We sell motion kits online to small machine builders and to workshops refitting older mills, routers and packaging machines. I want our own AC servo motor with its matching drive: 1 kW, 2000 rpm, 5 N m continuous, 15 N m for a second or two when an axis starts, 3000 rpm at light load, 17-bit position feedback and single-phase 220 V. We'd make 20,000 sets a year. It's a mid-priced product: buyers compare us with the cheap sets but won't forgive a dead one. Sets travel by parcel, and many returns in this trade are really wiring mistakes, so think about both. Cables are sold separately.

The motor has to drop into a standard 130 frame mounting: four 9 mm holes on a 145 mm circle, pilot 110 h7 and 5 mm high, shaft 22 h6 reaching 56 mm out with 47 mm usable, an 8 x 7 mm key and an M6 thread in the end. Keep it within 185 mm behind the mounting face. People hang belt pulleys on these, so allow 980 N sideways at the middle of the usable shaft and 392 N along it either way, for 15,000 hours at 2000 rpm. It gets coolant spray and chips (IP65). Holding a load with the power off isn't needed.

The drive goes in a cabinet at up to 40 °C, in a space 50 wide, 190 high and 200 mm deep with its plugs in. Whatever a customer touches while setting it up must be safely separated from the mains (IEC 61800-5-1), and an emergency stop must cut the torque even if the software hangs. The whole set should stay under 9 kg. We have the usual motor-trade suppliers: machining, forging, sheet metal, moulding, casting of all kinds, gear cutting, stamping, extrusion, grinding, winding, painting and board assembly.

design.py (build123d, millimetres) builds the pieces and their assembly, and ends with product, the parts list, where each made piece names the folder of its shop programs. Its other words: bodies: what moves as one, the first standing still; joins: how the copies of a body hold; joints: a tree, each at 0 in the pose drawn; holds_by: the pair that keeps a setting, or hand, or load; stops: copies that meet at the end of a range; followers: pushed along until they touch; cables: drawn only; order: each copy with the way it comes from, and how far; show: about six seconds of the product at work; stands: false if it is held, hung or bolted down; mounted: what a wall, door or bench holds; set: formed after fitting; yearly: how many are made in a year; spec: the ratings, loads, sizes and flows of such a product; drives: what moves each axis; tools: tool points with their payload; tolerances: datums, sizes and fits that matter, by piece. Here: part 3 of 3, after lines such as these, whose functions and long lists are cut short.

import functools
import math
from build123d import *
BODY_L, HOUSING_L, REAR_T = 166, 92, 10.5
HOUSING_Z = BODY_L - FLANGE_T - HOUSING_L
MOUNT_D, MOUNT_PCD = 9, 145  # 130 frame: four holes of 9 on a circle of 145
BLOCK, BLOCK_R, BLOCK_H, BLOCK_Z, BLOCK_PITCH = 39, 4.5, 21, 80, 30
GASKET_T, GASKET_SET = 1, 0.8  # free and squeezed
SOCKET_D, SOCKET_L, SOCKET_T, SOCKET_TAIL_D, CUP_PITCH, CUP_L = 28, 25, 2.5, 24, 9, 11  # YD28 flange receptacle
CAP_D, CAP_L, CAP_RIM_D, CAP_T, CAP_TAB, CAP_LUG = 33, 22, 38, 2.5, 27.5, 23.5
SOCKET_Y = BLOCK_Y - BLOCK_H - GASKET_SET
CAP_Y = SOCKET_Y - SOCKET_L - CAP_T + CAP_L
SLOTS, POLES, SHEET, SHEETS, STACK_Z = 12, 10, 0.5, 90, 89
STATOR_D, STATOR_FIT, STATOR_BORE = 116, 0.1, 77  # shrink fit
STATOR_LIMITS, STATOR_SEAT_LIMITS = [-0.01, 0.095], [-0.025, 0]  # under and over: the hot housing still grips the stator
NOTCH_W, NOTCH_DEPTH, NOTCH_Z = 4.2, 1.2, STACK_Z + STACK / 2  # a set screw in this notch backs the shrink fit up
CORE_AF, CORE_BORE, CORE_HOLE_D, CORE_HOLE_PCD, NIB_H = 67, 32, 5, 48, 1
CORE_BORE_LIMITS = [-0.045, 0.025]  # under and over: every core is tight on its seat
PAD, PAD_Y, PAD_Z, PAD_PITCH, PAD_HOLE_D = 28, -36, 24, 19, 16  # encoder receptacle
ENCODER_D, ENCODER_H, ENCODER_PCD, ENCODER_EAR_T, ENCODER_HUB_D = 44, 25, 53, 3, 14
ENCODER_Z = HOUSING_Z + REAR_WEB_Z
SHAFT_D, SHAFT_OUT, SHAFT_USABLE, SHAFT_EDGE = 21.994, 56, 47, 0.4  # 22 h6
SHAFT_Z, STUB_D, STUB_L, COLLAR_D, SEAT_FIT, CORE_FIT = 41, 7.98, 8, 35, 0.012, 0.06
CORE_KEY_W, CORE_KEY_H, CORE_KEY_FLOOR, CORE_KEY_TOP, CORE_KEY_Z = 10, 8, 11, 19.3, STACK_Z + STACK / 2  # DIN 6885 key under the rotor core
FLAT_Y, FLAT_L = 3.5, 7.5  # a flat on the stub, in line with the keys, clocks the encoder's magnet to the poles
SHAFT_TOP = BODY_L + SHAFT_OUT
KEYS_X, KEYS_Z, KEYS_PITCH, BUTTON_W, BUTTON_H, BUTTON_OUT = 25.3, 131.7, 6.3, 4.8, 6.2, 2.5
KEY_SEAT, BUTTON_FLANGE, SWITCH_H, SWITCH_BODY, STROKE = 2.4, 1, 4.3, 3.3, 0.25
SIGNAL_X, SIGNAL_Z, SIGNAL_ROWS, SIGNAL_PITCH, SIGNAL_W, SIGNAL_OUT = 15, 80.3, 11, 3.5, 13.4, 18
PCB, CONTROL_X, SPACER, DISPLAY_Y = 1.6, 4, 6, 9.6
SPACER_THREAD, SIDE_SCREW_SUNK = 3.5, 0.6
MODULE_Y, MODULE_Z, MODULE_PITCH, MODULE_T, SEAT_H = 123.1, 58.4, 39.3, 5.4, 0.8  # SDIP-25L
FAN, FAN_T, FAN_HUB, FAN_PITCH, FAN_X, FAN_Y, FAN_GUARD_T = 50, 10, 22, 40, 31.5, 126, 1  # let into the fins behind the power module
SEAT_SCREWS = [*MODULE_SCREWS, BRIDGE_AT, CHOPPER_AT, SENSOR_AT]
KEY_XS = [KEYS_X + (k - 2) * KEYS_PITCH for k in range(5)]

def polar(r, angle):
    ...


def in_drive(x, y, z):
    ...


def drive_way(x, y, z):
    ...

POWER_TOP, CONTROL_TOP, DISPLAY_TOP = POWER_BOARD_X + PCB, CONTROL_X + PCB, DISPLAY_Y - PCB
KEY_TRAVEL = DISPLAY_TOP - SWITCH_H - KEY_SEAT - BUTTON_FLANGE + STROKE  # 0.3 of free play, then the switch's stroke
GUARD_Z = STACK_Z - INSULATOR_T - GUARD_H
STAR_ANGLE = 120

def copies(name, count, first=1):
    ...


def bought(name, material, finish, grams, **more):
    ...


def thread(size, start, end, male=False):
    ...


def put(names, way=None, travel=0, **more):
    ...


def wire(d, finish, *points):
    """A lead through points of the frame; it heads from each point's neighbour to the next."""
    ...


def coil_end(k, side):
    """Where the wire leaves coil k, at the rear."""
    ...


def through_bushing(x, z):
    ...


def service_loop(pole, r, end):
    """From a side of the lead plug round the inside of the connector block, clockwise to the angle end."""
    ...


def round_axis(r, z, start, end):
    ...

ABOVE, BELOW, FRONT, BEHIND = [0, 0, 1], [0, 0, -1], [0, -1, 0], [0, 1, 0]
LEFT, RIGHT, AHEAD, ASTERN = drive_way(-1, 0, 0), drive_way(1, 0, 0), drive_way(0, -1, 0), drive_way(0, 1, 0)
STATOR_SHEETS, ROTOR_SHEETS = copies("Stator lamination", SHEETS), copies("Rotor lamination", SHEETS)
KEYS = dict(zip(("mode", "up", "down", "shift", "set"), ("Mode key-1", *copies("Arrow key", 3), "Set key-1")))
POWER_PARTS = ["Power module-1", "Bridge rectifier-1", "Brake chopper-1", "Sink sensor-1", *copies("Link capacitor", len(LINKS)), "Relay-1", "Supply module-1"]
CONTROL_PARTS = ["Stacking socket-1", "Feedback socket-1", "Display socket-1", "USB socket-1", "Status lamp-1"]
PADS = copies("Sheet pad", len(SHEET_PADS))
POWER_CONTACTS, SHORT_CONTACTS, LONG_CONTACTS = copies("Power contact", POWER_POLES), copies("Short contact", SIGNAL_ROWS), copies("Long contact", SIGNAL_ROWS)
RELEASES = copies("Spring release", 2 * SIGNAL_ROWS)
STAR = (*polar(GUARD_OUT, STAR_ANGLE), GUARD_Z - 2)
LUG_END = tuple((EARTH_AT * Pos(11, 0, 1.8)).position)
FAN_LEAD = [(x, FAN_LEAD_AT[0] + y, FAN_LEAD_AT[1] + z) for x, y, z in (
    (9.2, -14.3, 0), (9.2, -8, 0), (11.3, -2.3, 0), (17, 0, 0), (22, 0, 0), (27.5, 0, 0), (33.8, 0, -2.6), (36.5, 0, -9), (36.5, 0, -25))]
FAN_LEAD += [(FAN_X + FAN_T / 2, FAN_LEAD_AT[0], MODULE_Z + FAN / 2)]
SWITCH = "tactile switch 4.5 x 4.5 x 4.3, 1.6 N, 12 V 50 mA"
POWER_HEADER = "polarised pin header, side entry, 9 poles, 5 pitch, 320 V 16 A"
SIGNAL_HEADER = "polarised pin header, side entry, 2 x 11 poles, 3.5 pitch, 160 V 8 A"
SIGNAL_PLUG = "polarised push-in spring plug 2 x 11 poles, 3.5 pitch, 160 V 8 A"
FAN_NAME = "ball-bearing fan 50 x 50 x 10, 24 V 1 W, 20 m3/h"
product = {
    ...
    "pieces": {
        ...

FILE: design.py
        "Magnet hub": bought("encoder hub for an 8 shaft with a flat, with diametral magnet 6 x 2", "brass", "brass", 8,
                             threads=[thread(3, [ENCODER_HUB_D / 2, 0, 3.5], [4, 0, 3.5]), thread(3, [0, ENCODER_HUB_D / 2, 3.5], [0, FLAT_Y + 0.02, 3.5])]),
        "Encoder plug": bought("keyed crimp plug, 4 poles, 1.5 pitch", "PA6", "white plastic", 0.3),
        # Module, bridge, chopper and sensor lie on thermal paste.
        "Power module": bought("IGBT power module STGIPS30C60-H, 600 V 30 A, 25 W lost", "epoxy", "black plastic", 13),
        "Bridge rectifier": bought("bridge rectifier KBU2508, 800 V 25 A, 8 W lost", "epoxy", "black plastic", 8),
        "Brake chopper": bought("IGBT STGF15H60DF, insulated TO-220FP, 600 V 15 A at 100 C", "epoxy", "black plastic", 2),
        "Sink sensor": bought("temperature sensor LM35DT, TO-220, 5 V", "epoxy", "black plastic", 2),
        "Link capacitor": bought("snap-in capacitor 270 uF 400 V 105 C, 30 x 25, pins 4 long, 2.4 A of ripple at 70 C", "aluminium", "#1e2846 plastic", 25),  # steadied with a bead of silicone
        "Relay": bought("relay G2RL-1A-E, coil 24 V, 250 V 16 A, reinforced insulation", "PBT-GF30", "black plastic", 12),
        "Supply module": bought("converter module, 120 to 430 V in, 24 V 0.42 A out, reinforced insulation", "PBT-GF30", "black plastic", 26),
        "Fan frame": bought(FAN_NAME, "PBT-GF30", "black plastic", 12),
        "Fan impeller": bought(FAN_NAME, "PBT-GF30", "black plastic", 6),
        "Fan guard": bought("finger guard for a 50 fan", "steel", "nickel", 4),
        "Fan bushing": bought("split cable bushing for an 8 hole, bore 2.4", "PA6", "black plastic", 0.4),
        "Fan plug": bought("keyed crimp plug, 2 poles, 2 pitch, 2 A", "PA6", "white plastic", 0.1),
        "Fan socket": bought("keyed pin header, side entry, 2 poles, 2 pitch, 2 A", "PA6", "white plastic", 0.2),
        "Sheet pad": bought("double-sided adhesive foam pad 8 x 8 x 3", "foam", "grey rubber", 0.1),
        "Power header": bought(POWER_HEADER, "PA6", "black plastic", 3),
        "Power contact": bought(POWER_HEADER, "brass", "tin", 0.12),
        "Power plug": bought("polarised spring plug, 9 poles, 5 pitch, 320 V 16 A", "PA6", "black plastic", 16),
        "Plug lever": bought("opening lever for the spring plug", "PA6", "#303030 plastic", 0.5),
        "Signal header": bought(SIGNAL_HEADER, "PA6", "black plastic", 4),
        "Short contact": bought(SIGNAL_HEADER, "brass", "tin", 0.1),
        "Long contact": bought(SIGNAL_HEADER, "brass", "tin", 0.13),
        "Signal plug": bought(SIGNAL_PLUG, "PA6", "black plastic", 14),
        "Spring release": bought(SIGNAL_PLUG, "PA6", "#f06420 plastic", 0.05),
        "Feedback socket": bought("IEEE 1394 socket, upright, 6 poles", "steel", "nickel", 3),
        "USB socket": bought("mini-B USB socket on a foot, 5 poles", "steel", "nickel", 1),
        "Status lamp": bought("LED in an angled holder, 2 V 2 mA", "PA6", "white plastic", 0.6),
        "Stacking header": bought("pin strip 2 x 12, 2.54 pitch, 3 A", "PA6", "black plastic", 1),
        "Stacking socket": bought("socket strip 2 x 12, 2.54 pitch, 3 A", "PA6", "black plastic", 1),
        "Display header": bought("pin strip 1 x 4, angled, 2.54 pitch, 3 A", "PA6", "black plastic", 0.3),
        "Display socket": bought("socket strip 1 x 4, 2.54 pitch, 3 A", "PA6", "black plastic", 0.3),
        "Digits": bought("LED display, 5 digits of 6 mm, common anode, 2 V 10 mA", "epoxy", "dark grey plastic", 2),
        "Switch": bought(SWITCH, "PA6", "black plastic", 0.15),
        "Switch plunger": bought(SWITCH, "PA6", "black plastic", 0.03),
        "Spacer": bought("hexagon spacer M3 x 6, male and female", "brass", "brass", 1, threads=[thread(3, [0, 0, 0], [0, 0, -6], True), thread(3, [0, 0, SPACER], [0, 0, SPACER - SPACER_THREAD])]),
    },
    "bodies": {
        "frame": ["Housing-1"],
        "rotor": ["Shaft-1", "Shaft key-1", "Core key-1", *copies("Balance disc", 2), *ROTOR_SHEETS, *copies("Magnet", POLES), "Rotor band-1", "Front bearing inner-1",
                  "Rear bearing inner-1", "Shaft circlip-1", "Magnet hub-1", *copies("Hub screw", 2)],
        "impeller": ["Fan impeller-1"],
        **{f"{name} key": [key] for name, key in KEYS.items()},
        **{f"{name} plunger": [f"Switch plunger-{k}"] for k, name in enumerate(KEYS, 1)},
    },
    "joins": [
        *[[a, b, "glue"] for stack in (STATOR_SHEETS, ROTOR_SHEETS) for a, b in zip(stack, stack[1:])],  # bonding varnish
        *[[sheet, "Housing-1", "press"] for sheet in (STATOR_SHEETS[0], STATOR_SHEETS[-1])],
        *[[sheet, "Shaft-1", "press"] for sheet in (ROTOR_SHEETS[0], ROTOR_SHEETS[-1])],
        ["Balance disc-1", ROTOR_SHEETS[0], "glue"], ["Balance disc-2", ROTOR_SHEETS[-1], "glue"],  # over their whole face, with the magnets' adhesive
        ["End insulator-1", STATOR_SHEETS[0], "glue"], ["End insulator-2", STATOR_SHEETS[-1], "glue"],  # impregnating varnish
        *[[liner, "End insulator-1", "glue"] for liner in copies("Slot liner", SLOTS)],
        *[[coil, "End insulator-1", "glue"] for coil in copies("Coil", SLOTS)],
        *[[wedge, liner, "glue"] for wedge, liner in zip(copies("Slot wedge", SLOTS), copies("Slot liner", SLOTS))],
        ["Star splice-1", "End insulator-1", "glue"],
        *[[magnet, ROTOR_SHEETS[SHEETS // 2], "glue"] for magnet in copies("Magnet", POLES)],
        ["Rotor band-1", "Magnet-1", "glue"],
        ["Front bearing inner-1", "Shaft-1", "press"], ["Rear bearing inner-1", "Shaft-1", "press"], ["Shaft key-1", "Shaft-1", "press"], ["Core key-1", "Shaft-1", "press"],
        ["Rear bearing outer-1", "Seat O-ring-1", "press"],  # the O-ring only keeps it from turning, and it floats along its seat
        ["Shaft circlip-1", "Shaft-1", "snap"], ["Bore circlip-1", "Front shield-1", "snap"], ["Shaft seal-1", "Front shield-1", "press"],
        ["Lead bushing-1", "Housing-1", "press"], ["Dust cap-1", "Power receptacle-1", "press"], ["Motor label-1", "Housing-1", "glue"],
        ["Window-1", "Case-1", "glue"], ["Drive label-1", "Side cover-1", "glue"], ["Insulating sheet-1", "Heat sink-1", "glue"], ["Fan bushing-1", "Heat sink-1", "press"],
        *[[pad, other, "glue"] for pad in PADS for other in ("Power board-1", "Barrier sheet-1")],
        *[[part, "Power board-1", "solder"] for part in (*POWER_PARTS, "Power header-1", "Stacking header-1", "Fan socket-1")],
        *[[part, "Control board-1", "solder"] for part in (*CONTROL_PARTS, "Signal header-1")],
        *[[part, "Display board-1", "solder"] for part in ("Digits-1", "Display header-1", *copies("Switch", 5))],
        # Plugs are held by the springs of their contacts and come out by hand, and the lever is only hooked into its plug
        ["Encoder plug-1", "Encoder-1", "press"], ["Stacking socket-1", "Stacking header-1", "press"], ["Display socket-1", "Display header-1", "press"],
        ["Signal plug-1", "Signal header-1", "press"], ["Power plug-1", "Power header-1", "press"], ["Plug lever-1", "Power plug-1", "press"],
        ["Lead plug-1", "Power receptacle-1", "press"], ["Fan plug-1", "Fan socket-1", "press"],
    ],
    "tolerances": {
        "Housing": {"features": [{"at": [0, 0, NOTCH_Z - HOUSING_Z], "d": STATOR_D, "size": STATOR_SEAT_LIMITS}]},
        "Stator lamination": {"features": [{"at": [0, 0, SHEET / 2], "d": STATOR_D + STATOR_FIT, "size": STATOR_LIMITS}]},
        "Rotor lamination": {"features": [{"at": [0, 0, SHEET / 2], "d": CORE_BORE, "size": CORE_BORE_LIMITS}]},
        "Shaft": {"features": [{"at": [0, 0, CORE_KEY_Z - SHAFT_Z], "d": CORE_BORE + CORE_FIT, "size": "h7"}]},
    },
    "joints": [
        {"name": "shaft", "type": "hinge", "on": "frame", "moves": "rotor", "at": [0, 0, BODY_L], "axis": ABOVE},
        {"name": "fan", "type": "hinge", "on": "frame", "moves": "impeller", "at": in_drive(FAN_X + FAN_T / 2, FAN_Y, MODULE_Z), "axis": RIGHT},
        *[{"name": name, "type": "slide", "on": "frame", "moves": f"{name} key", "at": in_drive(x, 0, KEYS_Z), "axis": ASTERN, "range": [0, KEY_TRAVEL], "holds_by": "hand"}
          for name, x in zip(KEYS, KEY_XS)],
        *[{"name": f"{name} switch", "type": "slide", "on": "frame", "moves": f"{name} plunger", "at": in_drive(x, DISPLAY_TOP, KEYS_Z), "axis": ASTERN, "range": [0, STROKE]}
          for name, x in zip(KEYS, KEY_XS)],
    ],
    "followers": [{"joint": f"{name} switch", "between": [f"Switch plunger-{k}", key], "toward": -1} for k, (name, key) in enumerate(KEYS.items(), 1)],  # the switch's dome springs back
    "stops": [stop for k, (name, key) in enumerate(KEYS.items(), 1) for stop in (
        {"joint": name, "at": 0, "between": [key, "Case-1"]}, {"joint": f"{name} switch", "at": STROKE, "between": [f"Switch plunger-{k}", f"Switch-{k}"]})],
    # 180 turns a phase give 1.22 N m an ampere: 4.1 A rated at 2000 rpm, 13 A peak. The last tenth of the speed, to 3000 rpm, takes field weakening.
    # The controller allows the peak for 3 s, and from one phase it gives it up to about 1500 rpm.
    "drives": [{"joint": "shaft", "by": ["Coil-1", "Magnet-1"], "rated": 5, "peak": 15, "speed": 18000, "brake": False}],

    "tools": [{"on": "Shaft-1", "at": [0, 0, SHAFT_TOP], "payload_kg": 40}],
    # Rails at mains potential: 220 V 8.7 A on L1 and L2, through two slow 16 A fuses, bridge and inrush relay; link 310 V 3.8 A, with a bleeder;
    #   15 V 45 mA of 68 from the isolated converter, for the gate drivers, and from that 5 V 30 mA for the isolators.
    # Rails that may be touched, with their 0 V on the earthed heat sink by the control board's spacers: 24 V 0.2 A of 0.42 from the supply module (fan 42 mA, relay 17,
    #   isolated converter 38, step-down converter 105); 5 V 0.43 A from the step-down converter (encoder 0.2, display 0.1, 3.3 V 0.13); 3.3 V from a regulator on each board.
    # Reinforced insulation parts the two kinds: 7 mm on the power board, the barrier sheet between the boards, and the case's partition at the front.
    # Motor: power module (30 A) to U, V, W of the power plug (16 A); from the power receptacle (25 A) by the lead plug and the red, white and black leads to the coils.
    #   A shunt in the link's return, common to all legs and the chopper, trips the module at 36 A.
    # Coils from lead to star, counted from +x, with their sense: black 0+ 1- 6- 7+, red 8+ 9- 2- 3+, white 10- 11+ 4+ 5-.
    # Encoder: line driver and self-resetting fuse to the feedback socket; from the encoder receptacle by the four-core lead to the encoder's plug.
    # Stop: input 8 of the signal plug holds the module's shutdown pin up through an optocoupler and an isolator.
    #   The outputs give 24 V 50 mA each; output 1 drops the cabinet's contactor through an interposing relay.
    # Braking resistor (50 ohm or more, outside, as the load's inertia asks): chopper to P and B of the power plug. There is no holding brake.
    # Fan: a transistor on the power board, by the fan plug; the sink sensor starts it at 45 C and stops the drive at 90 C.
    # The two cables between drive and motor are sold apart, so the leads end at the receptacles.
    "cables": [
        # The four loops let the lead plug come out of the connector block; the earth lead is the longest.
        wire(2, "red plastic", *service_loop(1, 13, -20), (7.5, -72.3, 71.5), (1, -70.5, 72.5), *through_bushing(-2, 0.8), (-6, -52.5, 74.5), (-15, -48, 74), (-22, -42, 75), coil_end(8, -1)),
        wire(2, "white plastic", *service_loop(2, 12, 10), (9.5, -72, 76.5), (4.5, -70.3, 74.8), *through_bushing(2, 0.8), (6, -52.5, 74.5), (14, -48.5, 74), (19, -43.5, 75), coil_end(10, -1)),
        wire(2, "black plastic", *service_loop(3, 13.3, -30), (7.5, -72.6, 70), (2.3, -70.5, 70.8), *through_bushing(0, -2), (3, -52, 71), *round_axis(46, 70, -70, -25), (*polar(46, -12), 73),
             coil_end(0, -1)),
        wire(2, "green plastic", *service_loop(0, 13.3, -460), (-8, -71, 70.3), (-10.5, -68.5, 74.5), LUG_END),
        *[wire(1, "copper", coil_end(k, 1), (*polar(46, (k + 0.5) * 360 / SLOTS), GUARD_Z - 1.5), coil_end(k + 1, -1)) for k in range(0, SLOTS, 2)],
        *[wire(1.4, "yellow plastic", coil_end(k, 1), *round_axis(r, GUARD_Z - drop, k * 360 / SLOTS + 14, (k + 5) * 360 / SLOTS - 14), coil_end(k + 5, -1))
          for k, r, drop in ((9, 42, 3.5), (11, 40, 2), (1, 44, 5))],
        *[wire(1.4, "yellow plastic", coil_end(k, 1), *round_axis(r, GUARD_Z - 3, k * 360 / SLOTS + side * 8, STAR_ANGLE - side * 10), STAR) for k, r, side in ((3, 50, 1), (5, 49, -1), (7, 52, -1))],
        wire(3, "grey plastic", (0, 10, ENCODER_Z - ENCODER_H - 5), (0, 11, 19), (6, 16, 11), *round_axis(20, 8, 35, -165), (-15, 7, 14), (-5, 3, 21), (0, -10, PAD_Z),
             (0, PAD_Y - GASKET_SET + 11, PAD_Z)),  # its loop lets the cover come off
        wire(2, "black plastic", *[in_drive(*point) for point in FAN_LEAD]),
        wire(2, "black cord", (3.5 - CAP_LUG, CAP_Y - CAP_L + CAP_T, BLOCK_Z), (-21, -108, 75), (-23, -101, 70.5), (-25.5, -93, 74), (-26, -89, 83), (-23, -90.5, 91.5),
             (-BLOCK_PITCH / 2 - 3.5, SOCKET_Y - SOCKET_T - 1, BLOCK_Z + BLOCK_PITCH / 2)),  # the cap's tether
    ],
    "order": [
        put("Rear shield-1"), put("Wave spring-1", ABOVE, 25), put("Seat O-ring-1", ABOVE, 15), put("Shield O-ring-1", ABOVE, 20),
        {"group": "stator", "steps": [
            put(STATOR_SHEETS[0]), *[put(sheet, ABOVE, 5) for sheet in STATOR_SHEETS[1:]], put(copies("Slot liner", SLOTS), ABOVE, 55),
            put("End insulator-1", BELOW, 10), put("End insulator-2", ABOVE, 10), put(copies("Coil", SLOTS), in_place="wound"), put(copies("Slot wedge", SLOTS), ABOVE, 65),
            put("Star splice-1", BELOW, 10)]},
        {"group": "frame", "steps": [
            put("Housing-1"), put("@stator", ABOVE, 85), *[put(name, FRONT, 12) for name in ("Stator screw-1", "Lead bushing-1", "Earth lug-1", "Lug spring washer-1", "Lug screw-1")]]},
        put("@frame", ABOVE, 25),
        {"group": "core", "steps": [put(ROTOR_SHEETS[0]), *[put(sheet, ABOVE, 5) for sheet in ROTOR_SHEETS[1:]]]},
        {"group": "rotor", "steps": [
            put("Shaft-1"), put("Balance disc-1", ABOVE, 140), put("Core key-1", BEHIND, 10), put("@core", ABOVE, 140), put(copies("Magnet", POLES), ABOVE, 140),
            put("Balance disc-2", ABOVE, 95), put("Rotor band-1", in_place="wound"), put(["Rear bearing inner-1", "Rear bearing outer-1"], BELOW, 40)]},
        {"group": "front", "steps": [
            put("Front shield-1"), put(["Front bearing outer-1", "Front bearing inner-1"], BELOW, 25), put("Bore circlip-1", BELOW, 10), put("Shield O-ring-2", BELOW, 20),
            put("@rotor", BELOW, 90), put("Shaft circlip-1", ABOVE, 70), put("Shaft seal-1", ABOVE, 65)]},
        put("@front", ABOVE, 115), put(copies("Tie screw", 4), ABOVE, 120),
        {"group": "receptacle", "steps": [put("Power receptacle-1"), put("Lead plug-1", BEHIND, 10)]},
        put("Power gasket-1", FRONT, 10), put("Connector block-1", FRONT, 10), put("Power gasket-2", FRONT, 10), put("@receptacle", FRONT, 20),
        put(copies("Block washer", 4), FRONT, 30), put(copies("Block screw", 4), FRONT, 35),
        put("Magnet hub-1", BELOW, 15), put("Hub screw-1", [1, 0, 0], 70), put("Hub screw-2", BEHIND, 70),
        put("Encoder-1", BELOW, 25), put(copies("Encoder screw", 2), BELOW, 30), put("Encoder plug-1", BELOW, 10),
        {"group": "cover", "steps": [
            put("Encoder cover-1"), put("Cover O-ring-1", ABOVE, 10), put("Encoder gasket-1", FRONT, 10), put("Encoder receptacle-1", FRONT, 20), put(copies("Receptacle screw", 4), FRONT, 25)]},
        put("@cover", BELOW, 35), put(copies("Cover screw", 4), BELOW, 50),
        put("Shaft key-1", BEHIND, 10), put("Dust cap-1", FRONT, 25), put("Motor label-1", FRONT, 10),
        {"group": "display", "steps": [
            put("Display board-1"), put("Digits-1", AHEAD, 10), *[put([f"Switch-{k}", f"Switch plunger-{k}"], AHEAD, 10) for k in range(1, 6)], put("Display header-1", ASTERN, 10)]},
        {"group": "power header", "steps": [put("Power header-1"), put(POWER_CONTACTS, ASTERN, 10)]},
        {"group": "power", "steps": [put("Power board-1"), put(POWER_PARTS, RIGHT, 30), put("@power header", RIGHT, 10),
                                     put(["Stacking header-1", "Fan socket-1"], LEFT, 10)]},
        {"group": "barrier", "steps": [put("Barrier sheet-1"), put(PADS, RIGHT, 5)]},
        {"group": "signal header", "steps": [put("Signal header-1"), put(SHORT_CONTACTS, ASTERN, 10), put(LONG_CONTACTS, ASTERN, 12)]},
        {"group": "control", "steps": [put("Control board-1"), put(CONTROL_PARTS, RIGHT, 20), put("@signal header", RIGHT, 10)]},
        {"group": "signal plug", "steps": [put("Signal plug-1"), *[put(RELEASES[row:SIGNAL_ROWS:2] + RELEASES[SIGNAL_ROWS + row::2], AHEAD, 5) for row in (0, 1)]]},
        {"group": "drive", "steps": [
            put("Heat sink-1"), put("Insulating sheet-1", LEFT, 35), *[put(copies(name, 2), AHEAD, 12) for name in ("Earth washer", "Earth spring washer", "Earth screw")],
            put(["Fan frame-1", "Fan impeller-1"], RIGHT, 20), put("Fan guard-1", RIGHT, 10), put(copies("Fan screw", 4), RIGHT, 20), put("Fan bushing-1", RIGHT, 25),
            put("Case-1", LEFT, 50), put(copies("Case screw", 4), LEFT, 40), put("Window-1", AHEAD, 10),
            *[put(key, path=[drive_way(0, 12, 0), drive_way(-50, 0, 0)]) for key in KEYS.values()], put("@display", LEFT, 50),
            put("@power", LEFT, 45), put(copies("Spring washer", len(SEAT_SCREWS)), LEFT, 40),
            put([*copies("Module screw", 2), "Bridge screw-1", "Chopper screw-1", "Sensor screw-1"], LEFT, 40), put(copies("Spacer", 6), LEFT, 25), put("Fan plug-1", ASTERN, 8),
            put("@barrier", LEFT, 15), put("@control", LEFT, 30), put("Side cover-1", LEFT, 15), put(copies("Side screw", 6), LEFT, 15), put("Drive label-1", LEFT, 5),
            put("@signal plug", AHEAD, 15), put("Power plug-1", AHEAD, 15), put("Plug lever-1", AHEAD, 20)]},
        put("@drive", [1, 0, 0], 60),
    ],
    "show": [
        {"move": {"mode": KEY_TRAVEL}, "seconds": 0.2}, {"move": {"mode": 0, "set": KEY_TRAVEL}, "seconds": 0.2}, {"move": {"set": 0}, "seconds": 0.2},
        {"move": {"shaft": 180}, "seconds": 1}, {"move": {"shaft": 90}, "seconds": 0.7}, {"move": {"shaft": 1170, "fan": 1440}, "seconds": 2.2, "steady": True}, {"move": {"shaft": 0}, "seconds": 1.8},
    ],
    # In use the motor is bolted to its machine by the flange, and the drive is screwed to the cabinet's panel by its back plate.
    "stands": False, "mounted": ["Front shield-1", "Heat sink-1"],
    "spec": {
        "grams": 7700,
        "volts": 220, "watts": 1000,
        "mates": [["Front shield-1", f"PCD {MOUNT_PCD}"], ["Shaft-1", "M6"]],
        "loads": [{"on": "Shaft-1", "newtons": 980, "way": [1, 0, 0], "at": [0, 0, SHAFT_TOP - SHAFT_USABLE / 2]},
                  {"on": "Shaft-1", "newtons": 392, "way": BELOW, "at": [0, 0, SHAFT_TOP]}, {"joint": "shaft", "newton_metres": 15}],
    },
}
